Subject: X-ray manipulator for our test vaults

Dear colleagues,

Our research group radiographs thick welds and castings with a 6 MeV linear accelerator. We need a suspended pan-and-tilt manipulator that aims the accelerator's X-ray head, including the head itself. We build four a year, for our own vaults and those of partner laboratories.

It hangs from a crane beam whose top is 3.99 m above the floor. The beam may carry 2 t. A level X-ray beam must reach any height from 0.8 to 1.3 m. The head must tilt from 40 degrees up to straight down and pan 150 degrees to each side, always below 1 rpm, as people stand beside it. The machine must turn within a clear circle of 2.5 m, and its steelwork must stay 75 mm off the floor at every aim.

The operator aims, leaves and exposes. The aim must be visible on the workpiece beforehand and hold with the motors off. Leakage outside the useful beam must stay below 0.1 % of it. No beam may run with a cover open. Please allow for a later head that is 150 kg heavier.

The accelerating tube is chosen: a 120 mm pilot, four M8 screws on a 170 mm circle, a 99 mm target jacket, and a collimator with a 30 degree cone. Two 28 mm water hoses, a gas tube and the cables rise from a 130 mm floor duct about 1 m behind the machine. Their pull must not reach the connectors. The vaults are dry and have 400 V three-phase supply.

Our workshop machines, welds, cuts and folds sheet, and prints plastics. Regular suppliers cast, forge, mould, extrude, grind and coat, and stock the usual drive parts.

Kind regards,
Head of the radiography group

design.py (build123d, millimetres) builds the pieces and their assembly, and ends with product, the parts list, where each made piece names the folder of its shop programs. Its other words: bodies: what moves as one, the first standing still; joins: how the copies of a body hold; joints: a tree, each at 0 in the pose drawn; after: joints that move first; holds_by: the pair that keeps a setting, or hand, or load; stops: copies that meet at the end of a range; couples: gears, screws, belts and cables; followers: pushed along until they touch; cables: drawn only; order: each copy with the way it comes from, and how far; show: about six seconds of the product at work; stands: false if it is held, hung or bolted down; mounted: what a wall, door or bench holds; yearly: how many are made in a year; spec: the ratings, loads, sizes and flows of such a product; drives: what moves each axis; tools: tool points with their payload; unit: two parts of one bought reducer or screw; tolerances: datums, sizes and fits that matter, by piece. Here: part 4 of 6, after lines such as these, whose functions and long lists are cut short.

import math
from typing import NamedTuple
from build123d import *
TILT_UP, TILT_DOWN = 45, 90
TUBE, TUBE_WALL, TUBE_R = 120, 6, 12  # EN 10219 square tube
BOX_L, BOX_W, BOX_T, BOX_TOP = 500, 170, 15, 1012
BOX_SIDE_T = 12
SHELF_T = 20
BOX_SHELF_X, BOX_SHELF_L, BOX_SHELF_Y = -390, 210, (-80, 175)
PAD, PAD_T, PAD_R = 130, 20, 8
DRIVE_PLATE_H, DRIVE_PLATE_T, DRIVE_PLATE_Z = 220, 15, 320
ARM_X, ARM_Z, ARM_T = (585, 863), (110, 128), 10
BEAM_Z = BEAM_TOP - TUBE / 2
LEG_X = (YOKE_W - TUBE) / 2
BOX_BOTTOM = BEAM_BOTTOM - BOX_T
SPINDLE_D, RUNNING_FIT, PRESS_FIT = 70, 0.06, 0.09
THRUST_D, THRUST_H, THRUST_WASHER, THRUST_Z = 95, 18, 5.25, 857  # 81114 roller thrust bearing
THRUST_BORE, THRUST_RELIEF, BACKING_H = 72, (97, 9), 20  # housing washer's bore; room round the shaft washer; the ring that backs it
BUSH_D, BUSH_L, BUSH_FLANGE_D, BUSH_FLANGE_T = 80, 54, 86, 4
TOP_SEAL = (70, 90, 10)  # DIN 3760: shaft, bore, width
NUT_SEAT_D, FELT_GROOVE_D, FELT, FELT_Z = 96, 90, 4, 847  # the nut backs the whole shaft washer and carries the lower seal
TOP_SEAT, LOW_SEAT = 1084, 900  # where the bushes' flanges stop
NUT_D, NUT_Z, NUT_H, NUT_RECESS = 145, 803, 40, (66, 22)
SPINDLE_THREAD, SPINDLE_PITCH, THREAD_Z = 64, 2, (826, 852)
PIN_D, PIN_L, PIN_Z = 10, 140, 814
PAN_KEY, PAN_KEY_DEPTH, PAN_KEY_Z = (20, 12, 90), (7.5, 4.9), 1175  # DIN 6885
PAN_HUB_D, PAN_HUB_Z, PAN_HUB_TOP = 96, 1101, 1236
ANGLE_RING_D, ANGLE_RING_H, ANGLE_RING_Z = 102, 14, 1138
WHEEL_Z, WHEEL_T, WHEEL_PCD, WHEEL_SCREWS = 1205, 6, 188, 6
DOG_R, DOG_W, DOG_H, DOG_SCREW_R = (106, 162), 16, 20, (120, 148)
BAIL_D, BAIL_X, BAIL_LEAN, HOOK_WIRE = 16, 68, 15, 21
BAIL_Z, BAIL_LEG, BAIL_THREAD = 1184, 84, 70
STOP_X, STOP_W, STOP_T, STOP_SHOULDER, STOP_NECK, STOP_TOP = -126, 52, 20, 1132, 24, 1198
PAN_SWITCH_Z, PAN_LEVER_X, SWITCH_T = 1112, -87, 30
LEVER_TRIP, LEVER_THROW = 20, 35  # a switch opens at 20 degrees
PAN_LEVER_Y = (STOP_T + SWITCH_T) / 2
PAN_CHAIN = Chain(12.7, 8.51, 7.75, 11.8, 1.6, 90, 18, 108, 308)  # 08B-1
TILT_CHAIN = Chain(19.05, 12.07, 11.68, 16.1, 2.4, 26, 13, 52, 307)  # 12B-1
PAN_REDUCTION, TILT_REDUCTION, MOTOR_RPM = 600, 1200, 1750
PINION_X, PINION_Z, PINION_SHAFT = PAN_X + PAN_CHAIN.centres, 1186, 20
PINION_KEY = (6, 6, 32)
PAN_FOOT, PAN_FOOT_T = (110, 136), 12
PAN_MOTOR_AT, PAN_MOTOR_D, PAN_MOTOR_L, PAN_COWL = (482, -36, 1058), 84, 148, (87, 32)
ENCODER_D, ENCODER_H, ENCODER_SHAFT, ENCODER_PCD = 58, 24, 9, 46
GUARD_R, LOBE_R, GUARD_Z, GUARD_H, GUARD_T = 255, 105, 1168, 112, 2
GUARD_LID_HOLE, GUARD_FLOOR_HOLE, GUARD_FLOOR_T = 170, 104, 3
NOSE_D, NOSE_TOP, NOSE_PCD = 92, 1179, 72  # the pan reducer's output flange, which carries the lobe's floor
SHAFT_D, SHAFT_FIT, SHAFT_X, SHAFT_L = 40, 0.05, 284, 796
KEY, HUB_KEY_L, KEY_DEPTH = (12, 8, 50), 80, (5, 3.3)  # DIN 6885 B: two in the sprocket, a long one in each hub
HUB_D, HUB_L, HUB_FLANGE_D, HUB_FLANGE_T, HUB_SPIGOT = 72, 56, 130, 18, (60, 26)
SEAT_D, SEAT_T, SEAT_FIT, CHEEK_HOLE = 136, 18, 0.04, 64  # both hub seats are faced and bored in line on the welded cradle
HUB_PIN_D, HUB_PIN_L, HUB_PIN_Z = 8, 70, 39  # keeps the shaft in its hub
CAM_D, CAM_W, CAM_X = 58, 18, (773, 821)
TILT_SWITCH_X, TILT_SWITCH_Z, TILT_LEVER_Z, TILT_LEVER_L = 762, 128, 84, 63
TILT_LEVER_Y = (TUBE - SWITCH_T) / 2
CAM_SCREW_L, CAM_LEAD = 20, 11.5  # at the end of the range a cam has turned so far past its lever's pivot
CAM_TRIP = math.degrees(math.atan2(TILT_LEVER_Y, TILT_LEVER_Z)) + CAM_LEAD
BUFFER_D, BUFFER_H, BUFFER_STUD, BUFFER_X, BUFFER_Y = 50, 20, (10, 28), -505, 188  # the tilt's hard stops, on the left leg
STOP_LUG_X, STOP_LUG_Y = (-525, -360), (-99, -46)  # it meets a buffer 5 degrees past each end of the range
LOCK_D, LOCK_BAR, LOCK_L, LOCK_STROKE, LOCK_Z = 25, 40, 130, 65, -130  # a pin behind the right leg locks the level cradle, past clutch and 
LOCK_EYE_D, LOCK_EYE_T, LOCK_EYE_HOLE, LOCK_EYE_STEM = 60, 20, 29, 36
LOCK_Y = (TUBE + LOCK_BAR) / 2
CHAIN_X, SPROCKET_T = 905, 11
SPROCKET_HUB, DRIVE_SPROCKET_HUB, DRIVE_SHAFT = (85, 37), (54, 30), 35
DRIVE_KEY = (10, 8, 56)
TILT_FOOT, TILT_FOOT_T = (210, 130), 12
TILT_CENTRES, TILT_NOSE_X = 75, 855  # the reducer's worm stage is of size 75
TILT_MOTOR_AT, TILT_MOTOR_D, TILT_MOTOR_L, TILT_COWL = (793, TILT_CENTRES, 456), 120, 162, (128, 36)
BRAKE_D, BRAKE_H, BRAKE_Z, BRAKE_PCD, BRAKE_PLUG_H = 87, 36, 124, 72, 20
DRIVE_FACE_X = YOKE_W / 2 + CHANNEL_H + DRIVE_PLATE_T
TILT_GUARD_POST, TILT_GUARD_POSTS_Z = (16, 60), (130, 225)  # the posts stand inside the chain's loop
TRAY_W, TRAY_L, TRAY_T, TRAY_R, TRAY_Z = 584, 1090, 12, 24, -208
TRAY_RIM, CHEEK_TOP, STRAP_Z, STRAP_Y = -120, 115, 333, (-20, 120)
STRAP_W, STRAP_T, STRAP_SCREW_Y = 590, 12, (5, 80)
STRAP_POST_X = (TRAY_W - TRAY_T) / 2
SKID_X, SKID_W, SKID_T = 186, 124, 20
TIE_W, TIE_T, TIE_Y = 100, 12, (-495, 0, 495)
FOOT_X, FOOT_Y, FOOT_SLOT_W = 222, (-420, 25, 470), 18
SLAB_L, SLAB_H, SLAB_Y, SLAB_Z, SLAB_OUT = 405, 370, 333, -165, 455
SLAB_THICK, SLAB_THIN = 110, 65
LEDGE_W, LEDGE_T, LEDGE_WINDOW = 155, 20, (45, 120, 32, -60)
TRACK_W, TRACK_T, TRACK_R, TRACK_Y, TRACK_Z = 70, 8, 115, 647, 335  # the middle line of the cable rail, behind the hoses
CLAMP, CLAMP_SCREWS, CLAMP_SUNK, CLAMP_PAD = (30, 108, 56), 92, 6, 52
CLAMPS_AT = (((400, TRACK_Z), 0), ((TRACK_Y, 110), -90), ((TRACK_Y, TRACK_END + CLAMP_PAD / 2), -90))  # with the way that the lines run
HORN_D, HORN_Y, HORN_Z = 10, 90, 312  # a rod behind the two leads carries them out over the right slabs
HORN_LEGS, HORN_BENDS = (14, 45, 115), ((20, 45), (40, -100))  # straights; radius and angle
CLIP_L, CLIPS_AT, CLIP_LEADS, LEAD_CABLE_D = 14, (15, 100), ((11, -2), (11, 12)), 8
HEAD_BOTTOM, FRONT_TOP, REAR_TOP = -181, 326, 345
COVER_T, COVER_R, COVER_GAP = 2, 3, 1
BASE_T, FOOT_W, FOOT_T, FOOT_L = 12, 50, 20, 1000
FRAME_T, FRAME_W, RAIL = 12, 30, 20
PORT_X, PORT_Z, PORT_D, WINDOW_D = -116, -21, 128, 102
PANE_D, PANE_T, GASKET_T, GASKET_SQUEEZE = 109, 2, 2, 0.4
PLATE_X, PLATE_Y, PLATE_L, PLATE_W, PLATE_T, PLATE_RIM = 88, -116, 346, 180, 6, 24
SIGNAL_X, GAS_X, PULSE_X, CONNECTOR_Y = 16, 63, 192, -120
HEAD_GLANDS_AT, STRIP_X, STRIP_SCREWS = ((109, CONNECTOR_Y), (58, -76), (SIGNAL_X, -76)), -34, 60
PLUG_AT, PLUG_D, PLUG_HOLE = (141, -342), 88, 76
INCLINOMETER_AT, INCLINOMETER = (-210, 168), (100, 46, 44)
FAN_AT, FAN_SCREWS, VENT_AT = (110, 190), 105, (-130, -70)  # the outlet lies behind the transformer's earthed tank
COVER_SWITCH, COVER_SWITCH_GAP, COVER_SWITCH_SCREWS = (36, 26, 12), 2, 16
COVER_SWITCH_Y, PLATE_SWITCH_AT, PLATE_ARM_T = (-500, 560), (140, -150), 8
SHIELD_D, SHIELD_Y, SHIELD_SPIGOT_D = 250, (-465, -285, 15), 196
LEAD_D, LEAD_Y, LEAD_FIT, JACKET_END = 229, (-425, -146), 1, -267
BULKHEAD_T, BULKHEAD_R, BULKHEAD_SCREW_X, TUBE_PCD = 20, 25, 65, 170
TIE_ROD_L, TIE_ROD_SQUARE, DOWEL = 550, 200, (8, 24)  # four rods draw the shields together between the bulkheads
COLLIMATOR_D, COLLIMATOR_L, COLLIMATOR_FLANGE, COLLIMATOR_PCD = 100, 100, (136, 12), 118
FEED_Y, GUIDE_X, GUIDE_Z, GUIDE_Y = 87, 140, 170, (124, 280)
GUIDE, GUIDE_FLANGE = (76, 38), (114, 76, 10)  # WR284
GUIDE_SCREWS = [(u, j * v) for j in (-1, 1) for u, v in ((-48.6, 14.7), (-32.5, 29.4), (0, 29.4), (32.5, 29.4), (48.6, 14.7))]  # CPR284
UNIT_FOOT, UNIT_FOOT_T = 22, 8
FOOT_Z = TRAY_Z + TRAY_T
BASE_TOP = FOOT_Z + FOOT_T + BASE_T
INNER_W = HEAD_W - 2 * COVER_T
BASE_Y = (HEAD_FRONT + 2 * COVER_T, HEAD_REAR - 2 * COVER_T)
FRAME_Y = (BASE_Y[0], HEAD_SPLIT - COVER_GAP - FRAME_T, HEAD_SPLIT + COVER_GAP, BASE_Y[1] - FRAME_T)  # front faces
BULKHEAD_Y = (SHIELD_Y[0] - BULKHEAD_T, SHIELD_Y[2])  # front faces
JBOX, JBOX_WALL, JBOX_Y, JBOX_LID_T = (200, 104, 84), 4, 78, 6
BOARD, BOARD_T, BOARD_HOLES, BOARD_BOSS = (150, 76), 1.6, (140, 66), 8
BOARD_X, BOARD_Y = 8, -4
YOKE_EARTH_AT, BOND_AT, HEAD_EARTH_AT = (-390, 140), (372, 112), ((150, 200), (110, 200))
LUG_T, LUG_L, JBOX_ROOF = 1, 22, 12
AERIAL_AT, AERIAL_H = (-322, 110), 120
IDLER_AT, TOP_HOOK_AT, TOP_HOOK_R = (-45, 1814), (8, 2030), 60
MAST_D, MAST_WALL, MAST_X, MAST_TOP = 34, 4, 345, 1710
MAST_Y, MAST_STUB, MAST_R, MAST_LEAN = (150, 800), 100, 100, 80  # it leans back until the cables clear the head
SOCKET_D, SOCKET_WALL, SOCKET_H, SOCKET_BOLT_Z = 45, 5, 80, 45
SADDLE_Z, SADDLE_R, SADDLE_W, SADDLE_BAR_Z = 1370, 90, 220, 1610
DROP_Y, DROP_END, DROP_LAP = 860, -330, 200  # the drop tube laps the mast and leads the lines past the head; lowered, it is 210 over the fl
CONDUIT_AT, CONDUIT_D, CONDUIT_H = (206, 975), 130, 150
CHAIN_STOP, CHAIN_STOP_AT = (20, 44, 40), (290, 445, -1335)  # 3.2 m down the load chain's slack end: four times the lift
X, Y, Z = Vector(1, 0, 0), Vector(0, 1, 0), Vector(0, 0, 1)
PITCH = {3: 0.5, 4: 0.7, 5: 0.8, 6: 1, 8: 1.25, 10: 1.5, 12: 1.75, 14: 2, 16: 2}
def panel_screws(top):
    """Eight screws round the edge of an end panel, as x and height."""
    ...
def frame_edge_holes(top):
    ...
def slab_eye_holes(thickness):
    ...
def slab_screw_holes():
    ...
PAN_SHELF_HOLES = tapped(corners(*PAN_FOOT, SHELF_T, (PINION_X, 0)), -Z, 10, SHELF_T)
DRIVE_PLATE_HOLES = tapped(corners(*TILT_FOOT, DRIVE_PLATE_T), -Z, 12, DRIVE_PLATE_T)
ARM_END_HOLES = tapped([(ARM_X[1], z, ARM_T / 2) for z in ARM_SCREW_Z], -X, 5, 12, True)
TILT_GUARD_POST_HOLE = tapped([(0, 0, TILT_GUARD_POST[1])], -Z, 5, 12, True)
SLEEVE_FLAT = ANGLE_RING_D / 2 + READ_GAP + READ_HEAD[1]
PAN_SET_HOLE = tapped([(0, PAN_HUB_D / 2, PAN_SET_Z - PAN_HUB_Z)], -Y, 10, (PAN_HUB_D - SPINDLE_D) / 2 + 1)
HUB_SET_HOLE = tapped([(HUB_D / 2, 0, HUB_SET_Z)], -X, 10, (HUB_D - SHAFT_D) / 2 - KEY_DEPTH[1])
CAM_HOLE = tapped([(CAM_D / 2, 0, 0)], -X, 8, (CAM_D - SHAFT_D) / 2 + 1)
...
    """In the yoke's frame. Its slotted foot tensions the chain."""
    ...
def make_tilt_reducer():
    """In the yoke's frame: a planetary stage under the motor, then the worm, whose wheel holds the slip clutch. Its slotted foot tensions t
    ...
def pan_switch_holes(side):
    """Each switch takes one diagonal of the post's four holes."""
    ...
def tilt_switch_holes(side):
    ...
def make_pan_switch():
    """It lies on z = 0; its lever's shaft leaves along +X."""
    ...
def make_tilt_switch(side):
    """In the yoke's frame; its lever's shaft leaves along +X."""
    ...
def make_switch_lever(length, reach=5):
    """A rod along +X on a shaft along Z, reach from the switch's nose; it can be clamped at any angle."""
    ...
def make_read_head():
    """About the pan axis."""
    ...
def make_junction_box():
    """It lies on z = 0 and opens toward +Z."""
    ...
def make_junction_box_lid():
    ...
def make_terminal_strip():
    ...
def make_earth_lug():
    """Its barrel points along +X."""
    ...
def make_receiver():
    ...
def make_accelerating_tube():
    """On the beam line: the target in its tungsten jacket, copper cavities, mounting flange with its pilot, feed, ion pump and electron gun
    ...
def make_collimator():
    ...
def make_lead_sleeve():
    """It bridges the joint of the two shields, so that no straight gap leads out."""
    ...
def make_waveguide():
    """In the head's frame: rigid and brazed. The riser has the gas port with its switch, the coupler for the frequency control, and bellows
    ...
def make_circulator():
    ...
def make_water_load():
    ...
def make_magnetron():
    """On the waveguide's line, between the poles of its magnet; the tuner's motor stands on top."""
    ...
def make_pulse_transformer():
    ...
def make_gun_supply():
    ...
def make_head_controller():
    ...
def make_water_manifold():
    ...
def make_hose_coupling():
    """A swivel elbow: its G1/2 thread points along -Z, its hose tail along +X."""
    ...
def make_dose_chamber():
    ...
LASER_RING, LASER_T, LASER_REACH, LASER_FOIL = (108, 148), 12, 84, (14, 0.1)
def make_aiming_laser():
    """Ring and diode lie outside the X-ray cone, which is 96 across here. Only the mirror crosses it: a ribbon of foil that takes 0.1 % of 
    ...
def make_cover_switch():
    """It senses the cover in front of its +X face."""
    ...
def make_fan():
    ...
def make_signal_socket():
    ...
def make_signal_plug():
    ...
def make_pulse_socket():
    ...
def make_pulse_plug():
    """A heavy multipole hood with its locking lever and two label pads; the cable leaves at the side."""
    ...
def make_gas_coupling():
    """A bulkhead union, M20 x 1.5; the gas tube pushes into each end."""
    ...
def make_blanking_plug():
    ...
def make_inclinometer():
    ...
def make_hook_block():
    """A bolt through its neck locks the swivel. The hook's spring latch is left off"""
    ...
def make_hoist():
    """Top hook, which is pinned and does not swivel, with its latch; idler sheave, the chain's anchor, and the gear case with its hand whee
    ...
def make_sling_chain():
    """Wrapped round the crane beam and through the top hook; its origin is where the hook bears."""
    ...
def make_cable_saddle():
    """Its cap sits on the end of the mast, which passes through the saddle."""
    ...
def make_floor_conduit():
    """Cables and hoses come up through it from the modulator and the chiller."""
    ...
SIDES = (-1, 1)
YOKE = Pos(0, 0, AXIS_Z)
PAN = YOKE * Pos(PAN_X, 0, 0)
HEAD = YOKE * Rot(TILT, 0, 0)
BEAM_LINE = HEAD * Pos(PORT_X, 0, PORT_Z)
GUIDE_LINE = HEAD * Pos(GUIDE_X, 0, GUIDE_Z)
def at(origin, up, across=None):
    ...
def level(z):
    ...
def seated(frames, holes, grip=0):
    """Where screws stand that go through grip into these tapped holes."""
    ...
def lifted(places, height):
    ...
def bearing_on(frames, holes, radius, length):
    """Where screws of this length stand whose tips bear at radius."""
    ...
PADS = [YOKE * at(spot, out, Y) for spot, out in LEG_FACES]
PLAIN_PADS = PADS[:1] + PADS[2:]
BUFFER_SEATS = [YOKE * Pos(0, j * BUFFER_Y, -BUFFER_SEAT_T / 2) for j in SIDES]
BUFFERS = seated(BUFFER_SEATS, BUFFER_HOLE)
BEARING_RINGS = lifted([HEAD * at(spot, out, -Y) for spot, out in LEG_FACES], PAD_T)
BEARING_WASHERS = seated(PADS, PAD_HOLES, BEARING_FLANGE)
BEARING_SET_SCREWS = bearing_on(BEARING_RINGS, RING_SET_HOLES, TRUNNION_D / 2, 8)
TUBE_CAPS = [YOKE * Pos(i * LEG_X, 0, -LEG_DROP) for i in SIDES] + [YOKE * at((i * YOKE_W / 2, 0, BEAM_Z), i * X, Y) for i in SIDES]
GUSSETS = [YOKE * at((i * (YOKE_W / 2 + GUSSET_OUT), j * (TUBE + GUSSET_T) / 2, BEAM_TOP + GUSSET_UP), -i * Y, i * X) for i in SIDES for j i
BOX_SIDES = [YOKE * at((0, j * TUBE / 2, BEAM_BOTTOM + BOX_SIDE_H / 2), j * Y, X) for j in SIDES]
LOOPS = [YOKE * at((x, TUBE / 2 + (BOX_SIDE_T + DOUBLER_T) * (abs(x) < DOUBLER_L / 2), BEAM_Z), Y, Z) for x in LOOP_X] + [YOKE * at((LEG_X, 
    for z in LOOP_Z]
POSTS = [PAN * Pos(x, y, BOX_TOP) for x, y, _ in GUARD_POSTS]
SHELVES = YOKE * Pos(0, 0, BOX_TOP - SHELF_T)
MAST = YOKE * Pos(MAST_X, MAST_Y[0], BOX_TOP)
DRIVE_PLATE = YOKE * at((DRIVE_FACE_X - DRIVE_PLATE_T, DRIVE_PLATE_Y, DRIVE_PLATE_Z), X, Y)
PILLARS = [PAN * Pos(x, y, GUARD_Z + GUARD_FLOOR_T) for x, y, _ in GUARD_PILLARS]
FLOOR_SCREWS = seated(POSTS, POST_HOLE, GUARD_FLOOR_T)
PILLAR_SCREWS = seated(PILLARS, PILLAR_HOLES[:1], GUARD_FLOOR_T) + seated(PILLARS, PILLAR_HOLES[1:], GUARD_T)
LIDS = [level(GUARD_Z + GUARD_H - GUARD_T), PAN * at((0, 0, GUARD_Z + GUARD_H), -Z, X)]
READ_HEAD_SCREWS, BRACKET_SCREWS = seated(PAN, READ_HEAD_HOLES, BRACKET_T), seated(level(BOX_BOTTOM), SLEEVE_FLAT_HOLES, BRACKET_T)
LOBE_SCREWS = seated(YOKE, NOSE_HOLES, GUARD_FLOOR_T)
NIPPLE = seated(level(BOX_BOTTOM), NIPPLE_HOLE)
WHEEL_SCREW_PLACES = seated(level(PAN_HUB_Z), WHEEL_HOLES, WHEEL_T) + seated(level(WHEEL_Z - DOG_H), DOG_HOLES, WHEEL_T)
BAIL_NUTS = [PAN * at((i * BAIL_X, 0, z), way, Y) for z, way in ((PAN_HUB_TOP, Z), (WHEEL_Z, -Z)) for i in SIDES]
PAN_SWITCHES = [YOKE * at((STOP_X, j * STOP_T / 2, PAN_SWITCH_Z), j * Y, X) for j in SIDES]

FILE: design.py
PAN_LEVERS = [YOKE * at((PAN_LEVER_X, j * PAN_LEVER_Y, PAN_SWITCH_Z), X, Z) for j in SIDES]
PAN_SWITCH_SCREWS = [YOKE * at((hole.at.X, j * (STOP_T / 2 + SWITCH_T), hole.at.Y), j * Y) for j in SIDES for hole in pan_switch_holes(j)]
PINION = YOKE * at((PINION_X, 0, PINION_Z), Z, -X)
PAN_MOTOR = YOKE * at(PAN_MOTOR_AT, X, Z)
PAN_FOOT_WASHERS = seated(SHELVES, PAN_SHELF_HOLES, PAN_FOOT_T)
PAN_MOTOR_BOLTS = seated(PAN_MOTOR, PAN_MOTOR_HOLES, 8)

SHAFTS = [HEAD * at((i * SHAFT_X, 0, 0), i * X, -Y) for i in SIDES]
HUB_SEATS = [HEAD * at((i * TRAY_W / 2, 0, 0), i * X, -Y) for i in SIDES]
HUBS = lifted(HUB_SEATS, SEAT_T)
HUB_SCREW_PLACES = seated(HUB_SEATS, SEAT_HOLES, HUB_FLANGE_T)
SPROCKET = HEAD * at((CHAIN_X - SPROCKET_T / 2 - SPROCKET_HUB[1], 0, 0), X, -Y)
HUB_KEYS = [place * Pos(KEY_FLOOR, 0, (HUB_L - HUB_SPIGOT[1]) / 2) for place in HUBS]
SPROCKET_KEYS = [HEAD * at((SPROCKET_KEY_X, j * KEY_FLOOR, 0), X, j * Y) for j in SIDES]
KEY_SET_SCREWS = bearing_on(HUBS, HUB_SET_HOLE, KEY_FLOOR + KEY[1], 12) + bearing_on(SPROCKET, SPROCKET_SET_HOLE, KEY_FLOOR + KEY[1], 12) + bearing_on(level(PAN_HUB_Z),
    PAN_SET_HOLE, JOURNAL_D / 2, 12)
CAMS = [HEAD * Rot(turn, 0, 0) * at((x, 0, 0), X, Z) for x, turn in zip(CAM_X, (CAM_TRIP - TILT_DOWN, TILT_UP - CAM_TRIP))]
CAM_SCREWS = bearing_on(CAMS, CAM_HOLE, TRUNNION_D / 2, CAM_SCREW_L)
TILT_LEVERS = [YOKE * at((x, j * TILT_LEVER_Y, TILT_LEVER_Z), X, (0, -j * TILT_LEVER_Y, -TILT_LEVER_Z)) for j, x in zip(SIDES, CAM_X)]
TILT_SWITCH_SCREWS = seated(YOKE, tilt_switch_holes(-1) + tilt_switch_holes(1), ARM_T)
DRIVE_AXIS = YOKE * at((0, 0, TILT_CHAIN.centres), X, Z)
DRIVE_SPROCKET = DRIVE_AXIS * Pos(0, 0, CHAIN_X - SPROCKET_T / 2 - DRIVE_SPROCKET_HUB[1])
PINION_KEY_FLOOR, DRIVE_KEY_FLOOR = (PINION_SHAFT - PINION_KEY[1] - 1) / 2, (DRIVE_SHAFT - DRIVE_KEY[1] - 1) / 2
PINION_SET_SCREWS = bearing_on(PINION, PINION_SET_HOLE, PINION_KEY_FLOOR + PINION_KEY[1], 8) + bearing_on(DRIVE_SPROCKET, DRIVE_SET_HOLE, DRIVE_KEY_FLOOR + DRIVE_KEY[1],
    8)
TILT_MOTOR = YOKE * Pos(TILT_MOTOR_AT)
BRAKE = TILT_MOTOR * Pos(0, 0, BRAKE_Z)
ENCODERS = [PAN_MOTOR * Pos(0, 0, PAN_MOTOR_L), BRAKE * Pos(0, 0, BRAKE_H)]
ENCODER_SCREWS = seated(PAN_MOTOR, PAN_ENCODER_HOLES, ENCODER_H) + seated(BRAKE, TILT_ENCODER_HOLES, ENCODER_H)
TAIL_SCREWS = seated(PAN_MOTOR, PAN_COWL_HOLES, PAN_COWL[1]) + seated(TILT_MOTOR, BRAKE_HOLES, BRAKE_H) + seated(TILT_MOTOR, TILT_COWL_HOLES, TILT_COWL[1])
TILT_FOOT_WASHERS = seated(DRIVE_PLATE, DRIVE_PLATE_HOLES, TILT_FOOT_T)
TILT_MOTOR_BOLTS = seated(TILT_MOTOR, TILT_MOTOR_HOLES, 10)
ARMS = [YOKE * at((0, y, 0), -Y, X) for y in (-TUBE / 2, TUBE / 2 + ARM_T)]
TILT_GUARD_PLACE = YOKE * at((ARM_X[1], 0, 0), X, Z)
TILT_GUARD_POSTS = [TILT_GUARD_PLACE * Pos(z, 0, GUARD_FLOOR_T) for z in TILT_GUARD_POSTS_Z]
TILT_GUARD_SCREWS = seated(ARMS, ARM_END_HOLES, GUARD_FLOOR_T) + seated(TILT_GUARD_POSTS, TILT_GUARD_POST_HOLE, GUARD_T)
LOCK = YOKE * at((LEG_X - TUBE / 2, LOCK_Y, LOCK_Z), X, Y)
LOCK_KNOB = seated(LOCK, LOCK_PIN_HOLE, (LOCK_BAR - LOCK_PIN_D) / 2)

JUNCTION = YOKE * at((BOX_SHELF_X, JBOX_Y, BOX_TOP - SHELF_T - JBOX[1] / 2), Y, -X)
JBOX_SCREW_PLACES = seated(JUNCTION, JBOX_TOP_HOLES, SHELF_T)
JBOX_LID_SCREWS = seated(JUNCTION, JBOX_LID_HOLES, JBOX_LID_T)

SKIDS = [HEAD * at((-SKID_X, 0, TRAY_Z), -Z, -X), HEAD * Pos(SKID_X, 0, TRAY_Z - SKID_T)]
LEDGES = [HEAD * at((i * TRAY_W / 2, j * SLAB_Y, SLAB_Z - LEDGE_T / 2), i * Z, i * X) for i in SIDES for j in SIDES]
THICK_SLABS, THIN_SLABS = ([HEAD * at((i * SLAB_OUT, i * j * SLAB_Y, SLAB_Z), -i * X, -i * Y) for i in SIDES] for j in (1, -1))
EYE_TURNS = (70, 80, 20, 80, 75, 0, 30, 70)
EYES = [place * Rot(0, 0, turn) for place, turn in zip(seated(THICK_SLABS, slab_eye_holes(SLAB_THICK)) + seated(THIN_SLABS, slab_eye_holes(SLAB_THIN)), EYE_TURNS)]
SLAB_WASHERS = seated(THICK_SLABS + THIN_SLABS, slab_screw_holes(), LEDGE_T)
FEET = [HEAD * Pos(i * FOOT_X, 0, FOOT_Z) for i in SIDES]
FOOT_WASHERS = seated(FEET, FOOT_HOLES, TRAY_T)
STRAP_POSTS = [HEAD * at((i * STRAP_POST_X - TRAY_T / 2, 0, 0), X, Y) for i in SIDES]
STRAP_SCREW_PLACES = seated(STRAP_POSTS, STRAP_POST_HOLES, STRAP_T)
TRACK, HORN = STRAP_POSTS[1], HEAD * at((TRAY_W / 2, HORN_Y, HORN_Z), -Y, X)
CLAMPS = [TRACK * Location((*spot, TRACK_T), angle) for spot, angle in CLAMPS_AT]
CLAMP_SCREW_PLACES = seated(TRACK, TRACK_HOLES, CLAMP[2] - CLAMP_SUNK)
HORN_END = horn_path()[1]
CLIPS = [HORN * at(HORN_END @ (along / HORN_LEGS[2]), -(HORN_END % 0), Z) for along in CLIPS_AT]

BASE = HEAD * Pos(0, 0, BASE_TOP - BASE_T)
EARTH_LUGS = [SHELVES * at((*YOKE_EARTH_AT, -JBOX_ROOF), -Z, -X), *[BASE * at((*spot, BASE_T), Z, -Y) for spot in HEAD_EARTH_AT], SHELVES * at((*BOND_AT, 0), -Z, X)]
EARTH_SCREWS = lifted(EARTH_LUGS, LUG_T)
PLATE_ARM = HEAD * at((0, PLATE_SWITCH_AT[1], 0), -Y, X)
COVER_SWITCHES = [BASE * at(spot, Z, out) for spot, out in COVER_SWITCHES_AT] + [PLATE_ARM * at((PLATE_SWITCH_AT[0], PLATE_SWITCH_Z, PLATE_ARM_T), Z, Y)]
COVER_SWITCH_SCREW_PLACES = seated(BASE, BASE_SWITCH_HOLES, COVER_SWITCH[2]) + seated(PLATE_ARM, PLATE_ARM_HOLES, COVER_SWITCH[2])
FRAMES = [HEAD * at((0, y + FRAME_T, 0), -Y, X) for y in FRAME_Y]
FRONT_RAILS, REAR_RAILS = ([HEAD * at((i * RAIL_X, y + FRAME_T, top - RAIL_DOWN), Y, X) for i in SIDES]
    for y, top in ((FRAME_Y[0], FRONT_TOP), (FRAME_Y[2], REAR_TOP)))
BULKHEADS = [BEAM_LINE * at((0, y + BULKHEAD_T, 0), -Y, X) for y in BULKHEAD_Y]
BULKHEAD_SCREWS = seated(BULKHEADS, BULKHEAD_FOOT_HOLES, BASE_T)
SHIELDS = [BEAM_LINE * at((0, SHIELD_Y[0], 0), Y, X), BEAM_LINE * at((0, SHIELD_Y[2], 0), -Y, X)]
SHIELD_SCREWS = seated(SHIELDS, SHIELD_HOLES, BULKHEAD_T)
COLLIMATOR_SCREWS = seated(SHIELDS[0], COLLIMATOR_SEAT_HOLES, COLLIMATOR_FLANGE[1])
TUBE_SCREWS = seated(SHIELDS[1], SHIELD_END_HOLES, 12)
BEAM_ENDS = ((BULKHEAD_Y[0], -Y), (BULKHEAD_Y[1] + BULKHEAD_T, Y))
TIE_RODS = [BEAM_LINE * at((x, (BEAM_ENDS[0][0] + BEAM_ENDS[1][0] - TIE_ROD_L) / 2, z), -Y) for x, z, _ in TIE_RODS_AT]
TIE_ROD_NUTS = [BEAM_LINE * at((x, y, z), out) for y, out in BEAM_ENDS for x, z, _ in TIE_RODS_AT]
CHAMBER = BULKHEADS[0] * Pos(0, 0, BULKHEAD_T)
CHAMBER_SCREWS = seated(SHIELDS[0], SHIELD_END_HOLES, 34)
LASER_SCREWS = seated(CHAMBER, LASER_HOLES, LASER_T)
TRANSFORMER_PLACE, GUN_SUPPLY_PLACE, CONTROLLER_PLACE, MANIFOLD_PLACE = (HEAD * Pos(*spot, BASE_TOP) for _, spot in UNITS)
UNIT_SCREWS = seated(BASE, BASE_UNIT_HOLES, UNIT_FOOT_T)
MAGNETRON_SCREWS = seated(TRANSFORMER_PLACE, TRANSFORMER_HOLES, 10)
FLANGE_SCREWS = [place for frame, holes in ((GUIDE_LINE, MAGNETRON_HOLES + LOAD_HOLES), (HEAD, WAVEGUIDE_HOLES), (BEAM_LINE, FEED_HOLES))
    for place in seated(frame, holes, GUIDE_FLANGE[2])]
COUPLINGS = [MANIFOLD_PLACE * at(hole.at, X, Z) for hole in WATER_HOLES]

FRONT_PANEL, REAR_PANEL = HEAD * at((0, BASE_Y[0], 0), -Y, X), HEAD * at((0, BASE_Y[1], 0), Y, -X)
DOORS = HEAD * at((INNER_W / 2, 0, 0), X, Y)
PANEL_SCREWS = [panel * Pos(x, z, COVER_T) for panel, top in ((FRONT_PANEL, FRONT_TOP), (REAR_PANEL, REAR_TOP)) for x, z in panel_screws(top)]
HOOD_SCREWS = seated(FRAMES[:2], frame_edge_holes(FRONT_TOP), COVER_T) + seated(FRAMES[2:], frame_edge_holes(REAR_TOP), COVER_T)
PORT = FRONT_PANEL * Pos(PORT_X, PORT_Z, COVER_T)
RING_SCREW_PLACES = seated(PORT, RING_HOLES, COVER_T)
FAN = REAR_PANEL * at((*FAN_AT, 0), -Z, X)
FAN_SCREW_PLACES = seated(FAN, FAN_HOLES, COVER_T)
PLATE = HEAD * Pos(0, 0, FRONT_TOP)
CLINCH_NUTS = [HEAD * at((*spot, top - COVER_T), -Z) for spots, top in ((PLATE_SCREWS, FRONT_TOP), (INCLINOMETER_SCREWS, REAR_TOP)) for spot in spots]
TOP_SCREWS = [PLATE * Pos(*spot, PLATE_T) for spot in PLATE_SCREWS] + [HEAD * Pos(*spot, REAR_TOP + 4) for spot in INCLINOMETER_SCREWS]
SIGNAL, PULSE = PLATE * Pos(SIGNAL_X, CONNECTOR_Y, PLATE_T), PLATE * Pos(PULSE_X, PLATE_Y, PLATE_T)
SIGNAL_SCREW_PLACES, SOCKET_SCREWS = seated(PLATE, SIGNAL_HOLES, 4), seated(PLATE, PULSE_HOLES, 4)
STRIP = PLATE * at((STRIP_X, PLATE_Y, 0), -Z, X)
BOARD_SCREWS = seated(JUNCTION, JBOX_BOARD_HOLES, BOARD_T) + seated(PLATE, STRIP_HOLES, 4)
GAS_COUPLING = seated(PLATE, GAS_HOLE)
GLANDS = seated(JUNCTION, JBOX_GLAND_HOLES) + seated(PLATE, HEAD_GLAND_HOLES)
CHAIN_STOP_PLACE = YOKE * at(CHAIN_STOP_AT, (0, -1, 2))

if __name__ == "__main__":
    leg, tube_cap, gusset, box_plate, box_side, doubler = make_leg(), make_tube_cap(), make_gusset(), make_box_plate(), make_box_side(), make_doubler()
    pad, arm, loop, post, pillar, bush = make_bearing_pad(), make_switch_arm(), make_cable_loop(), make_guard_post(), make_guard_pillar(), make_pivot_bush()
    housing, bearing_ring, shaft, hub, cam, key = make_bearing_housing(), make_bearing_ring(), make_trunnion_shaft(), make_shaft_hub(), make_cam_collar(), make_key(*KEY,
        round_ends=False)
    skid, tie, ledge, thick_slab, thin_slab, eye = make_cradle_skid(), make_cradle_tie(), make_slab_ledge(), make_thick_slab(), make_thin_slab(), make_eye_bolt()
    strap_post, foot, front_frame, rear_frame = make_strap_post(), make_head_foot(), make_front_frame(), make_rear_frame()
    front_rail, rear_rail = make_front_rail(), make_rear_rail()
    bulkhead, coupling, gland, clinch_nut, nut_m16 = make_shield_bulkhead(), make_hose_coupling(), make_gland(), make_clinch_nut(), make_nut(16, 24, 14.8)
    cap = {size: make_cap_screw(*size) for size in ((3, 8), (3, 30), (4, 10), (4, 16), (4, 20), (4, 45), (5, 20), (5, 40), (6, 12), (6, 20), (6, 30), (6, 60), (8, 16),
        (8, 20), (8, 25), (8, 50), (10, 30), (12, 35), (12, 40))}
    button = {size: make_button_screw(*size) for size in ((4, 10), (5, 10), (5, 12), (6, 12), (6, 20), (8, 16))}
    bolt = {size: make_hex_bolt(*size) for size in ((5, 16), (6, 20), (10, 30), (12, 30), (14, 35), (16, 35), (16, 45))}
    grub = {size: make_set_screw(*size) for size in ((6, 8), (8, 8), (10, 12))}

    washer = {size: make_ring(*sizes) for size, sizes in WASHER.items()}
    assembly = Compound(children=[
        PAN * make_hoist(),  # Chain hoist-1
        PAN * Pos(TOP_HOOK_AT[0], 0, TOP_HOOK_AT[1] + TOP_HOOK_R - HOOK_WIRE - 2) * make_sling_chain(),  # Sling chain-1
        Pos(*CONDUIT_AT) * make_floor_conduit(),  # Floor conduit-1
        CHAIN_STOP_PLACE * make_ring(*CHAIN_STOP),  # Chain stop-1
        PAN * make_hook_block(),  # Hook block-1
        level(BAIL_Z) * make_bail(),  # Bail-1
        *[place * nut_m16 for place in BAIL_NUTS],  # Bail nut
        level(NUT_Z) * make_spindle(),  # Spindle-1
        PAN * Pos(SPINDLE_D / 2 - PAN_KEY_DEPTH[0], 0, PAN_KEY_Z) * make_key(*PAN_KEY),  # Spindle key-1
        level(PAN_HUB_Z) * make_lifting_hub(),  # Lifting hub-1
        level(ANGLE_RING_Z) * make_ring(PAN_HUB_D + 0.1, ANGLE_RING_D, ANGLE_RING_H),  # Pan angle ring-1
        level(WHEEL_Z) * make_pan_wheel(),  # Pan wheel-1
        level(WHEEL_Z - DOG_H) * make_trip_dog(),  # Trip dog-1
        *[place * cap[8, 20] for place in WHEEL_SCREW_PLACES],  # Wheel screw with thread lock
        level(THRUST_Z) * make_ring(SPINDLE_D, THRUST_D, THRUST_WASHER),  # Thrust bearing shaft washer-1
        level(NUT_Z) * make_spindle_nut(),  # Spindle nut-1
        PAN * at((0, 0, PIN_Z), X) * make_spring_pin(PIN_D, PIN_L),  # Cross pin-1
        YOKE * Pos(0, 0, BEAM_Z) * make_crossbeam(),  # Crossbeam-1
        *[YOKE * at((i * LEG_X, 0, 0), X, Z) * leg for i in SIDES],  # Leg
        *[place * tube_cap for place in TUBE_CAPS],  # Tube cap
        *[place * gusset for place in GUSSETS],  # Gusset
        *[YOKE * Pos(0, 0, z) * box_plate for z in (BOX_BOTTOM, BOX_TOP - BOX_T)],  # Box plate
        *[place * box_side for place in BOX_SIDES],  # Box side
        *[place * doubler for place in lifted(BOX_SIDES, BOX_SIDE_T)],  # Doubler
        level(BOX_BOTTOM) * make_pivot_sleeve(),  # Pivot sleeve-1
        SHELVES * make_pan_drive_shelf(),  # Pan drive shelf-1
        SHELVES * make_junction_box_shelf(),  # Junction box shelf-1
        *[place * pad for place in PLAIN_PADS],  # Bearing pad
        PADS[1] * make_stop_pad(),  # Stop pad-1
        *[place * make_buffer_seat() for place in BUFFER_SEATS],  # Buffer seat
        *[place * make_buffer() for place in BUFFERS],  # Tilt buffer
        YOKE * at((DRIVE_FACE_X - DRIVE_PLATE_T, 0, DRIVE_PLATE_Z), Z, Y) * make_drive_channel(),  # Drive channel-1
        DRIVE_PLATE * make_drive_plate(),  # Drive plate-1
        *[place * arm for place in ARMS],  # Switch arm
        *[place * loop for place in LOOPS],  # Cable loop
        LOCK * make_lock_sleeve(),  # Lock sleeve-1
        LOCK * make_lock_pin(),  # Lock pin-1
        LOCK_KNOB[0] * make_star_knob(),  # Lock knob-1
        YOKE * at((0, STOP_T / 2, 0), -Y, X) * make_stop_post(),  # Stop post-1
        *[place * post for place in POSTS],  # Guard post
        MAST * make_mast_socket(),  # Mast socket-1
        MAST * make_cable_mast(),  # Cable mast-1
        YOKE * Pos(MAST_X, DROP_Y, DROP_END) * make_drop_tube(),  # Drop tube-1
        YOKE * Pos(MAST_X, DROP_Y, DROP_END) * make_tube_plug(),  # Tube plug-1
        MAST * at((-SOCKET_D / 2, 0, SOCKET_BOLT_Z), -X, Y) * make_hex_bolt(8, 55),  # Mast bolt-1
        MAST * at((SOCKET_D / 2, 0, SOCKET_BOLT_Z), X, Y) * make_lock_nut(),  # Mast nut-1
        YOKE * Pos(MAST_X, MAST_Y[1], SADDLE_Z) * make_cable_saddle(),  # Cable saddle-1
        *[place * bush for place in (level(LOW_SEAT), PAN * at((0, 0, TOP_SEAT), -Z))],  # Pivot bush
        level(TOP_SEAT + BUSH_FLANGE_T) * make_lip_seal(*TOP_SEAL),  # Top seal-1
        level(FELT_Z) * make_ring(FELT_GROOVE_D, THRUST_RELIEF[0] + 0.4, FELT),  # Lower seal-1
        level(THRUST_Z + THRUST_H) * make_backing_ring(),  # Backing ring-1
        level(THRUST_Z) * make_thrust_race(),  # Thrust bearing race-1
        NIPPLE[0] * make_grease_nipple(),  # Grease nipple-1
        *[place * make_pan_switch() for place in PAN_SWITCHES],  # Pan limit switch
        *[place * make_switch_lever(STOP_TOP - PAN_SWITCH_Z) for place in PAN_LEVERS],  # Pan switch lever
        *[place * cap[5, 40] for place in PAN_SWITCH_SCREWS],  # Pan switch screw
        YOKE * make_pan_reducer(),  # Pan reducer-1
        PINION * Pos(0, 0, PAN_OUTPUT_Z - PINION_Z) * make_pan_output(),  # Pan reducer output-1
        PAN_MOTOR * make_worm(*PAN_WORM),  # Pan reducer worm-1
        PAN_MOTOR * make_pan_motor(),  # Pan motor-1
        PAN_MOTOR * make_rotor(*PAN_ROTOR),  # Pan motor rotor-1
        *[place * bolt[5, 16] for place in PAN_MOTOR_BOLTS],  # Pan motor bolt
        *[place * washer[10] for place in PAN_FOOT_WASHERS],  # Pan drive washer
        *[place * bolt[10, 30] for place in lifted(PAN_FOOT_WASHERS, WASHER[10][2])],  # Pan drive bolt
        PINION * Pos(PINION_KEY_FLOOR, 0, PINION_KEY_Z - PINION_Z) * make_key(*PINION_KEY),  # Pinion key-1
        PINION * make_pan_pinion(),  # Pan pinion-1
        *[place * grub[6, 8] for place in PINION_SET_SCREWS],  # Pinion set screw
        level(WHEEL_Z + WHEEL_T / 2) * make_chain(PAN_CHAIN),  # Pan chain-1
        level(GUARD_Z) * make_guard_floor(),  # Guard floor-1
        *[place * button[8, 16] for place in FLOOR_SCREWS],  # Guard floor screw
        PAN * make_read_head(),  # Pan angle head-1
        *[place * cap[4, 16] for place in READ_HEAD_SCREWS],  # Angle head screw
        PAN * at((0, SLEEVE_FLAT, 0), Y, -X) * make_angle_bracket(),  # Angle bracket-1
        *[place * cap[5, 20] for place in BRACKET_SCREWS],  # Angle bracket screw
        *[place * pillar for place in PILLARS],  # Guard pillar
        *[place * button[6, 12] for place in PILLAR_SCREWS],  # Pillar screw
        level(NOSE_TOP) * make_lobe_floor(),  # Lobe floor-1
        *[place * button[6, 12] for place in LOBE_SCREWS],  # Lobe screw
        level(GUARD_Z) * make_guard_rim(),  # Guard rim-1
        *[place * make_guard_lid() for place in LIDS],  # Guard lid
        *[place * housing for place in lifted(PADS, PAD_T)],  # Flange bearing housing
        *[place * bearing_ring for place in BEARING_RINGS],  # Flange bearing ring
        *[place * washer[14] for place in BEARING_WASHERS],  # Bearing washer
        *[place * bolt[14, 35] for place in lifted(BEARING_WASHERS, WASHER[14][2])],  # Bearing bolt
        *[place * grub[8, 8] for place in BEARING_SET_SCREWS],  # Bearing set screw
        *[place * shaft for place in SHAFTS],  # Trunnion shaft
        *[place * hub for place in HUBS],  # Shaft hub
        *[place * cap[12, 35] for place in HUB_SCREW_PLACES],  # Hub screw
        *[place * at((0, 0, HUB_PIN_Z), Y) * make_spring_pin(HUB_PIN_D, HUB_PIN_L) for place in HUBS],  # Hub pin
        *[place * make_key(*KEY[:2], HUB_KEY_L, round_ends=False) for place in HUB_KEYS],  # Hub key
        *[place * key for place in SPROCKET_KEYS],  # Shaft key
        *[place * grub[10, 12] for place in KEY_SET_SCREWS],  # Hub set screw
        *[place * cam for place in CAMS],  # Cam collar
        *[place * cap[8, CAM_SCREW_L] for place in CAM_SCREWS],  # Cam screw
        SPROCKET * make_tilt_sprocket(),  # Tilt sprocket-1
        YOKE * make_tilt_switch(-1),  # Tilt down limit switch-1
        YOKE * make_tilt_switch(1),  # Tilt up limit switch-1
        TILT_LEVERS[0] * make_switch_lever(TILT_LEVER_L),  # Tilt down switch lever-1
        TILT_LEVERS[1] * make_switch_lever(TILT_LEVER_L, CAM_X[1] - TILT_SWITCH_X - 6),  # Tilt up switch lever-1
        *[place * cap[5, 20] for place in TILT_SWITCH_SCREWS],  # Tilt switch screw
        YOKE * make_tilt_reducer(),  # Tilt reducer-1
        DRIVE_AXIS * Pos(0, 0, TILT_OUTPUT_X) * make_tilt_output(),  # Tilt reducer output-1
        TILT_MOTOR * make_worm(*TILT_WORM),  # Tilt reducer worm-1
        TILT_MOTOR * make_tilt_motor(),  # Tilt motor-1
        TILT_MOTOR * make_rotor(*TILT_ROTOR),  # Tilt motor rotor-1
        BRAKE * make_tilt_brake(),  # Tilt brake-1
        *[place * make_encoder() for place in ENCODERS],  # Encoder
        *[place * cap[3, 30] for place in ENCODER_SCREWS],  # Encoder screw
        ENCODERS[0] * make_pan_cowl(),  # Pan cowl-1
        TILT_MOTOR * Pos(0, 0, TILT_MOTOR_L) * make_tilt_cowl(),  # Tilt cowl-1
        *[place * cap[4, 45] for place in TAIL_SCREWS],  # Tail screw
        *[place * bolt[6, 20] for place in TILT_MOTOR_BOLTS],  # Tilt motor bolt
        *[place * washer[12] for place in TILT_FOOT_WASHERS],  # Tilt drive washer
        *[place * bolt[12, 30] for place in lifted(TILT_FOOT_WASHERS, WASHER[12][2])],  # Tilt drive bolt
        DRIVE_AXIS * Pos(DRIVE_KEY_FLOOR, 0, DRIVE_KEY_X) * make_key(*DRIVE_KEY),  # Drive key-1
        DRIVE_SPROCKET * make_drive_sprocket(),  # Drive sprocket-1
        YOKE * at((CHAIN_X, 0, 0), X, Z) * make_chain(TILT_CHAIN),  # Tilt chain-1
        TILT_GUARD_PLACE * make_tilt_guard_back(),  # Tilt guard back-1
        *[place * make_tilt_guard_post() for place in TILT_GUARD_POSTS],  # Tilt guard post
        TILT_GUARD_PLACE * Pos(0, 0, GUARD_FLOOR_T + 1) * make_tilt_guard_rim(),  # Tilt guard rim-1
        TILT_GUARD_PLACE * Pos(0, 0, GUARD_FLOOR_T + TILT_GUARD_POST[1]) * make_tilt_guard_cover(),  # Tilt guard cover-1
        *[place * button[5, 12] for place in TILT_GUARD_SCREWS],  # Tilt guard screw
        JUNCTION * make_junction_box(),  # Junction box-1
        *[place * cap[6, 30] for place in JBOX_SCREW_PLACES],  # Junction box screw
        JUNCTION * Pos(BOARD_X, BOARD_Y, JBOX_WALL + BOARD_BOSS) * make_relay_board(),  # Relay board-1
        STRIP * make_terminal_strip(),  # Terminal strip-1
        *[place * cap[3, 8] for place in BOARD_SCREWS],  # Board screw
        JUNCTION * Pos(0, 0, JBOX[2]) * make_junction_box_lid(),  # Junction box lid-1
        *[place * cap[4, 20] for place in JBOX_LID_SCREWS],  # Lid screw
        *[place * make_earth_lug() for place in EARTH_LUGS],  # Earth lug
        EARTH_SCREWS[0] * cap[6, 30],  # Yoke earth screw-1
        *[place * cap[6, 12] for place in EARTH_SCREWS[1:]],  # Head earth screw
        *[place * gland for place in GLANDS],  # Cable gland
        YOKE * Pos(*AERIAL_AT, BOX_TOP) * make_receiver(),  # Radio receiver-1
        HEAD * make_cradle_tray(),  # Cradle tray-1
        *[place * make_hub_seat() for place in HUB_SEATS],  # Hub seat
        *[place * skid for place in SKIDS],  # Cradle skid
        *[HEAD * Pos(0, y, TRAY_Z - TIE_T) * tie for y in TIE_Y],  # Cradle tie
        *[place * ledge for place in LEDGES],  # Slab ledge
        *[HEAD * at((0, 0, SLAB_Z - LEDGE_T), Z, -i * X) * make_stop_lug() for i in SIDES],  # Stop lug
        HEAD * at((-STOP_LUG_X[0] - LOCK_EYE_T, LOCK_Y, LOCK_Z), X, Y) * make_lock_eye(),  # Lock eye-1
        *[place * thick_slab for place in THICK_SLABS],  # Thick slab
        *[place * thin_slab for place in THIN_SLABS],  # Thin slab
        *[place * eye for place in EYES],  # Eye bolt
        *[place * washer[16] for place in SLAB_WASHERS + FOOT_WASHERS],  # Cradle washer
        *[place * bolt[16, 45] for place in lifted(SLAB_WASHERS, WASHER[16][2])],  # Slab bolt
        *[place * bolt[16, 35] for place in lifted(FOOT_WASHERS, WASHER[16][2])],  # Head bolt
        *[place * strap_post for place in STRAP_POSTS],  # Strap post
        HEAD * Pos(0, 0, STRAP_Z) * make_head_strap(),  # Head strap-1
        *[place * button[6, 20] for place in STRAP_SCREW_PLACES],  # Strap screw
        TRACK * make_cable_rail(),  # Cable rail-1
        *[place * make_line_clamp() for place in CLAMPS],  # Line clamp
        *[place * cap[6, 60] for place in CLAMP_SCREW_PLACES],  # Line clamp screw
        HORN * make_lead_guide(),  # Lead guide-1
        *[place * make_lead_clip() for place in CLIPS],  # Lead clip
        BASE * make_head_base(),  # Head base-1
        *[place * foot for place in FEET],  # Head foot
        *[place * front_frame for place in FRAMES[:2]],  # Front frame
        *[place * rear_frame for place in FRAMES[2:]],  # Rear frame
        *[place * front_rail for place in FRONT_RAILS],  # Front rail
        *[place * rear_rail for place in REAR_RAILS],  # Rear rail
        PLATE_ARM * make_plate_switch_arm(),  # Plate switch arm-1
        *[place * bulkhead for place in BULKHEADS],  # Shield bulkhead
        *[place * cap[10, 30] for place in BULKHEAD_SCREWS],  # Bulkhead screw
        *[BASE * Pos(hole.at) * make_rod(*DOWEL, 0.8) for hole in BASE_DOWEL_HOLES],  # Bulkhead dowel
        *[place * make_rod(12, -TIE_ROD_L, 0.6) for place in TIE_RODS],  # Tie rod
        *[place * make_nut(12, 18, 10.8) for place in TIE_ROD_NUTS],  # Tie rod nut
        SHIELDS[0] * make_target_shield(),  # Target shield-1
        SHIELDS[1] * make_tube_shield(),  # Tube shield-1
        BEAM_LINE * at((0, LEAD_Y[0], 0), Y, X) * make_lead_sleeve(),  # Lead sleeve-1
        *[place * cap[12, 40] for place in SHIELD_SCREWS],  # Shield screw
        SHIELDS[0] * Pos(0, 0, -BULKHEAD_T) * make_collimator(),  # Collimator-1
        BEAM_LINE * make_accelerating_tube(),  # Accelerating tube-1
        *[place * cap[8, 25] for place in COLLIMATOR_SCREWS + TUBE_SCREWS],  # Beam line screw
        CHAMBER * make_dose_chamber(),  # Dose chamber-1
        *[place * cap[8, 50] for place in CHAMBER_SCREWS],  # Chamber screw
        CHAMBER * Pos(0, 0, 34) * make_aiming_laser(),  # Aiming laser-1
        *[place * cap[4, 20] for place in LASER_SCREWS],  # Laser screw
        TRANSFORMER_PLACE * make_pulse_transformer(),  # Pulse transformer-1
        GUN_SUPPLY_PLACE * make_gun_supply(),  # Gun supply-1
        CONTROLLER_PLACE * make_head_controller(),  # Head controller-1
        MANIFOLD_PLACE * make_water_manifold(),  # Water manifold-1
        *[place * cap[8, 16] for place in UNIT_SCREWS],  # Unit screw
        *[place * make_cover_switch() for place in COVER_SWITCHES],  # Cover switch
        *[place * cap[4, 20] for place in COVER_SWITCH_SCREW_PLACES],  # Cover switch screw
        GUIDE_LINE * make_magnetron(),  # Magnetron-1
        *[place * cap[8, 20] for place in MAGNETRON_SCREWS],  # Magnetron screw

        GUIDE_LINE * make_circulator(),  # Circulator-1
        GUIDE_LINE * Pos(0, sum(GUIDE_Y) / 2, 70) * make_water_load(),  # Water load-1
        HEAD * make_waveguide(),  # Waveguide-1
        *[place * cap[6, 20] for place in FLANGE_SCREWS],  # Flange screw
        HEAD * make_front_hood(),  # Front hood-1
        HEAD * make_rear_hood(),  # Rear hood-1
        DOORS * make_front_door(),  # Front door-1
        DOORS * make_rear_door(),  # Rear door-1
        FRONT_PANEL * make_front_panel(),  # Front panel-1
        REAR_PANEL * make_rear_panel(),  # Rear panel-1
        *[place * button[5, 10] for place in HOOD_SCREWS + PANEL_SCREWS],  # Cover screw with thread lock
        PORT * make_port_ring(),  # Port ring-1
        PORT * make_port_gasket(),  # Port gasket-1
        PORT * Pos(0, 0, PANE_SEAT - PANE_T) * make_port_window(),  # Port window-1
        *[place * cap[3, 8] for place in RING_SCREW_PLACES],  # Ring screw
        FAN * make_fan(),  # Fan-1
        *[place * button[4, 10] for place in FAN_SCREW_PLACES],  # Fan screw
        *[place * clinch_nut for place in CLINCH_NUTS],  # Clinch nut
        PLATE * make_connector_plate(),  # Connector plate-1
        HEAD * Pos(*INCLINOMETER_AT, REAR_TOP) * make_inclinometer(),  # Inclinometer-1
        *[place * button[5, 12] for place in TOP_SCREWS],  # Top screw
        SIGNAL * make_signal_socket(),  # Signal socket-1
        SIGNAL * make_signal_plug(),  # Signal plug-1
        *[place * cap[3, 8] for place in SIGNAL_SCREW_PLACES],  # Signal socket screw
        GAS_COUPLING[0] * make_gas_coupling(),  # Gas coupling-1
        PULSE * make_pulse_socket(),  # Pulse socket-1
        PULSE * make_pulse_plug(),  # Pulse plug-1
        *[place * cap[4, 10] for place in SOCKET_SCREWS],  # Socket screw
        PLATE * Pos(*PLUG_AT) * make_blanking_plug(),  # Blanking plug-1
        *[place * coupling for place in COUPLINGS],  # Hose coupling
    ])


# ---------------------------------------------------------------- Product
BLACK, YELLOW, GREY, RED = "#1b1b1d paint", "#cfd02a paint", "#77766a paint", "#c9543c paint"
STEEL, SHEET = "mild steel S235", "steel DC01"


def made(material, finish, *names):
    return {name: {"folder": name.lower().replace(" ", "_"), "material": material, "finish": finish} for name in names}


def standard(size, *names, finish=None):
    return {name: {"bought": size, **({"finish": finish} if finish else {})} for name in names}


def unit(what, finish, grams, holes=(), stud=None, material="steel"):
    """A bought unit with its tapped holes, or with a stud: diameter, pitch, length."""
    threads = [{"male": False, "d": h.d, "pitch": h.pitch, "from": list(h.at), "to": list(h.at + h.way * h.deep)} for h in holes]
    if stud:
        threads.append({"male": True, "d": stud[0], "pitch": stud[1], "from": [0, 0, 0], "to": [0, 0, -stud[2]]})
    return {"bought": what, "finish": finish, "material": material, "grams": grams, **({"threads": threads} if threads else {})}


def n(name, first=1, last=None):
    """The names of copies first to last."""
    return [f"{name}-{k}" for k in range(first, (last or first) + 1)]


def one(*names):
    return [f"{name}-1" for name in names]


def point(frame, spot=(0, 0, 0)):
    return [round(v, 2) for v in (frame * Pos(*spot)).position]


def way(frame, direction=Z):
    return [round(v, 6) + 0.0 for v in (frame * Pos(Vector(direction))).position - frame.position]


def put(copies, direction=Z, travel=60, frame=YOKE):
    return {"put": [copies] if isinstance(copies, str) else copies, "from": way(frame, direction), "travel": travel}


def led(copy, frame, *moves):
    return {"put": [copy], "path": [way(frame, move) for move in moves]}


def each(name, places, travel, first=1, last=None):
    """Steps that bring copies in along their own axes; those that come the same way share a step."""
    ways = {}
    for k in range(first, (last or len(places)) + 1):
        ways.setdefault(tuple(way(places[k - 1])), []).append(f"{name}-{k}")
    return [{"put": copies, "from": list(direction), "travel": travel} for direction, copies in ways.items()]


def round_flange(first, out):
    """A circulator flange's ten screws come in from above or from the right, then along their holes."""
    ways_out = [(X * 300,) if u > 0 else (Z * 300,) if v > 0 else (-X * 12, Z * 300) if u < -40 else (-Z * 20, X * 300) for u, v in GUIDE_SCREWS]
    return [led(copy, HEAD, out * 22, *moves) for copy, moves in zip(n("Flange screw", first, first + 9), ways_out)]


def group(name, first, *steps):
    return {"group": name, "steps": [{"put": [first] if isinstance(first, str) else first}, *steps]}


def joined(kind, base, *copies):
    return [[copy, base, kind] for names in copies for copy in ([names] if isinstance(names, str) else names)]


HOIST = "hand chain hoist 5 t with load brake and locked hook swivel"
FLANGE_BEARING = "flange bearing unit 130 square, 40 bore, with sealed spherical roller insert 22208, C0 90 kN"
THRUST_BEARING = "cylindrical roller thrust bearing 81114, 70 x 95 x 18"
PAN_REDUCER = f"double worm reducer {PAN_REDUCTION}:1, 60 N m"
TILT_REDUCER = f"planetary and worm reducer size {TILT_CENTRES}, {TILT_REDUCTION}:1, 400 N m, slip clutch set to 400 N m, taper roller output for 12 kN overhung"
PAN_MOTOR_NAME = f"three-phase motor 400 V 0.12 kW {MOTOR_RPM} rpm"
TILT_MOTOR_NAME = f"three-phase motor 400 V 0.37 kW {MOTOR_RPM} rpm"
SIGNAL_SET, PULSE_SET = "keyed connector set size 3A, RJ45 and 8 poles", "keyed heavy connector set size 32A with lever and high-voltage insert"
PAN_SWITCH, SHORT_SWITCH, LONG_SWITCH = (f"rod lever limit switch 24 V 3 A, opens at {LEVER_TRIP} degrees, spring return, {kind}"
    for kind in ("end shaft", "short side shaft", "long side shaft"))
SPINDLE_THREAD_SIZE = {"d": SPINDLE_THREAD, "pitch": SPINDLE_PITCH}

PIECES = {
    **made("structural steel S355", BLACK, "Crossbeam", "Leg", "Pivot sleeve", "Cable loop"),
    **made(STEEL, BLACK, "Tube cap", "Gusset", "Box plate", "Box side", "Doubler", "Pan drive shelf", "Junction box shelf", "Bearing pad", "Drive channel", "Drive plate",
        "Switch arm", "Stop post", "Guard post", "Mast socket", "Stop pad", "Buffer seat", "Lock sleeve"),
    **made("structural steel S355", YELLOW, "Cable mast", "Drop tube"),
    **made(STEEL, YELLOW, "Tilt guard post"),
    **made(STEEL, BLACK, "Cradle tray", "Strap post", "Cradle skid", "Cradle tie", "Slab ledge", "Thick slab", "Thin slab", "Head strap", "Hub seat", "Stop lug",
        "Lock eye", "Cable rail", "Lead guide"),
    **made(STEEL, GREY, "Head base", "Head foot", "Front frame", "Rear frame", "Front rail", "Rear rail", "Shield bulkhead", "Target shield", "Tube shield",
        "Plate switch arm"),
    **made(STEEL, "zinc steel", "Guard pillar"),
    **made(STEEL, "blackened steel", "Pan wheel", "Trip dog", "Cam collar"),
    **made("alloy steel 42CrMo4", "blackened steel", "Bail", "Lock pin"),
    **made("steel C45", "blackened steel", "Lifting hub", "Shaft hub"),
    **made("steel C45", "zinc steel", "Spindle nut"),
    **made("alloy steel 42CrMo4", "steel", "Spindle", "Trunnion shaft"),
    **made("steel C45", "steel", "Backing ring"),
    **made("phosphor bronze", "bronze", "Pivot bush"),
    **made(SHEET, YELLOW, "Guard floor", "Guard rim", "Guard lid", "Tilt guard back", "Tilt guard rim", "Tilt guard cover"),
    **made(SHEET, BLACK, "Lobe floor"),
    **made(SHEET, GREY, "Front hood", "Front door", "Front panel"),
    **made(SHEET, "#4b4b49 paint", "Rear hood", "Rear door", "Rear panel"),
    **made("aluminium 6061-T6", "aluminium", "Port ring", "Angle bracket"),
    **made("aluminium 6061-T6", "#58595a paint", "Connector plate"),
    **made("acrylic", "#2c2c2e plastic", "Port window"),
    **made("rubber EPDM", "black rubber", "Port gasket"),
    **made("FR4", "green", "Relay board"),
    **standard("ISO4762 M3x8", "Board screw", "Ring screw", "Signal socket screw"),
    **standard("ISO4762 M3x30", "Encoder screw"),
    **standard("ISO4762 M4x10", "Socket screw"),
    **standard("ISO4762 M4x16", "Angle head screw"),
    **standard("ISO4762 M4x20", "Lid screw", "Laser screw", "Cover switch screw"),
    **standard("ISO4762 M4x45", "Tail screw"),
    **standard("ISO4762 M5x20", "Tilt switch screw", "Angle bracket screw"),
    **standard("ISO4762 M5x40", "Pan switch screw"),
    **standard("ISO4762 M6x12", "Head earth screw"),
    **standard("ISO4762 M6x20", "Flange screw"),
    **standard("ISO4762 M6x30", "Junction box screw", "Yoke earth screw"),
    **standard("ISO4762 M6x60", "Line clamp screw"),
    **standard("ISO4762 M8x16", "Unit screw"),
    **standard("ISO4762 M8x20", "Wheel screw with thread lock", "Magnetron screw", "Cam screw"),
    **standard("ISO4762 M8x25", "Beam line screw"),
    **standard("ISO4762 M8x50", "Chamber screw"),
    **standard("ISO4762 M10x30", "Bulkhead screw"),
    **standard("ISO4762 M12x35", "Hub screw"),
    **standard("ISO4762 M12x40", "Shield screw"),
    **standard("ISO7380 M4x10", "Fan screw"),
    **standard("ISO7380 M5x10", "Cover screw with thread lock", finish="zinc steel"),
    **standard("ISO7380 M5x12", "Top screw", "Tilt guard screw"),
    **standard("ISO7380 M6x12", "Pillar screw", "Lobe screw"),
    **standard("ISO7380 M6x20", "Strap screw"),
    **standard("ISO7380 M8x16", "Guard floor screw"),
    **standard("ISO4017 M5x16", "Pan motor bolt"),
    **standard("ISO4017 M6x20", "Tilt motor bolt"),
    **standard("ISO4017 M8x55", "Mast bolt"),
    **standard("ISO4017 M10x30", "Pan drive bolt"),
    **standard("ISO4017 M12x30", "Tilt drive bolt"),
    **standard("ISO4017 M14x35", "Bearing bolt"),
    **standard("ISO4017 M16x45", "Slab bolt"),
    **standard("ISO4017 M16x35", "Head bolt"),
    **standard("ISO4026 M6x8", "Pinion set screw"),
    **standard("ISO4026 M8x8", "Bearing set screw"),
    **standard("ISO4026 M10x12", "Hub set screw"),
    **standard("ISO7040 M8", "Mast nut"),
    **standard("ISO4032 M12", "Tie rod nut"),
    **standard("ISO4032 M16", "Bail nut"),
    **standard(f"ROD M12x{TIE_ROD_L}", "Tie rod"),
    **standard("ISO2338 8x24", "Bulkhead dowel"),
    **standard("ISO7089 M10", "Pan drive washer"),
    **standard("ISO7089 M12", "Tilt drive washer"),
    **standard("ISO7089 M14", "Bearing washer"),
    **standard("CLINCH M5", "Clinch nut"),
    "Cradle washer": unit("wedge-lock washer pair M16, 17 x 30.7 x 3.4", "zinc steel", 12),
    "Chain hoist": unit(HOIST, RED, 26000),
    "Hook block": unit(HOIST, RED, 9000),
    "Sling chain": unit("sling chain 16 mm grade 80", "blackened steel", 7000),
    "Chain stop": unit("two-piece end stop for the hoist's load chain", "blackened steel", 350),
    "Lock knob": unit("star knob DIN 6336, 40 across, with M8 x 20 stud", "black plastic", 30, stud=(8, 1.25, 20), material="PA6"),
    "Line clamp": unit("stacking multi-line clamp, two tiers, for lines of 28, 28, 24, 14, 12 and 10", "black plastic", 110, material="PP"),
    "Lead clip": unit("spacer clip for a 10 mm rod and two 8 mm cables", "black plastic", 5, material="PA6"),
    "Cable saddle": unit("cable saddle 180 for a 34 mm mast", "zinc steel", 2200),
    "Floor conduit": unit("PVC cable duct 130, floor stub", "#dedbd2 plastic", 340, material="PVC"),
    "Spindle key": unit("parallel key DIN 6885 A 20 x 12 x 90", "steel", 160),
    "Shaft key": unit("parallel key DIN 6885 B 12 x 8 x 50", "steel", 38),
    "Hub key": unit("parallel key DIN 6885 B 12 x 8 x 80", "steel", 60),
    "Drive key": unit("parallel key DIN 6885 A 10 x 8 x 56", "steel", 34),
    "Pinion key": unit("parallel key DIN 6885 A 6 x 6 x 32", "steel", 9),
    "Cross pin": unit("spring pin ISO 8752 10 x 140", "blackened steel", 55),
    "Hub pin": unit("spring pin ISO 8752 8 x 70", "blackened steel", 17),
    "Eye bolt": unit("lifting eye bolt DIN 580 M8", "blackened steel", 60, stud=(8, 1.25, 13)),
    "Grease nipple": unit("grease nipple DIN 71412 M8 x 1", "zinc steel", 5, stud=(8, 1, 6)),
    "Cable gland": unit("cable gland M20 x 1.5 with screen contact, and a seal for one, three or four cables", "nickel", 35, stud=(20, 1.5, 8), material="brass"),
    "Gas coupling": unit("bulkhead push-in union M20 x 1.5 for 12 mm tube", "nickel", 60, stud=(20, 1.5, 8), material="brass"),
    "Tilt buffer": unit("rubber buffer 50 x 20, 70 Shore A, with M10 stud", "black rubber", 85, stud=(BUFFER_STUD[0], PITCH[BUFFER_STUD[0]], BUFFER_STUD[1]),
        material="rubber NR"),
    "Thrust bearing race": unit(THRUST_BEARING, "steel", 220),
    "Thrust bearing shaft washer": unit(THRUST_BEARING, "steel", 120),
    "Top seal": unit("lip seal DIN 3760 70 x 90 x 10 NBR", "black rubber", 35, material="rubber NBR"),
    "Lower seal": unit("oiled felt ring 90 x 98 x 4", "grey felt", 2, material="felt"),
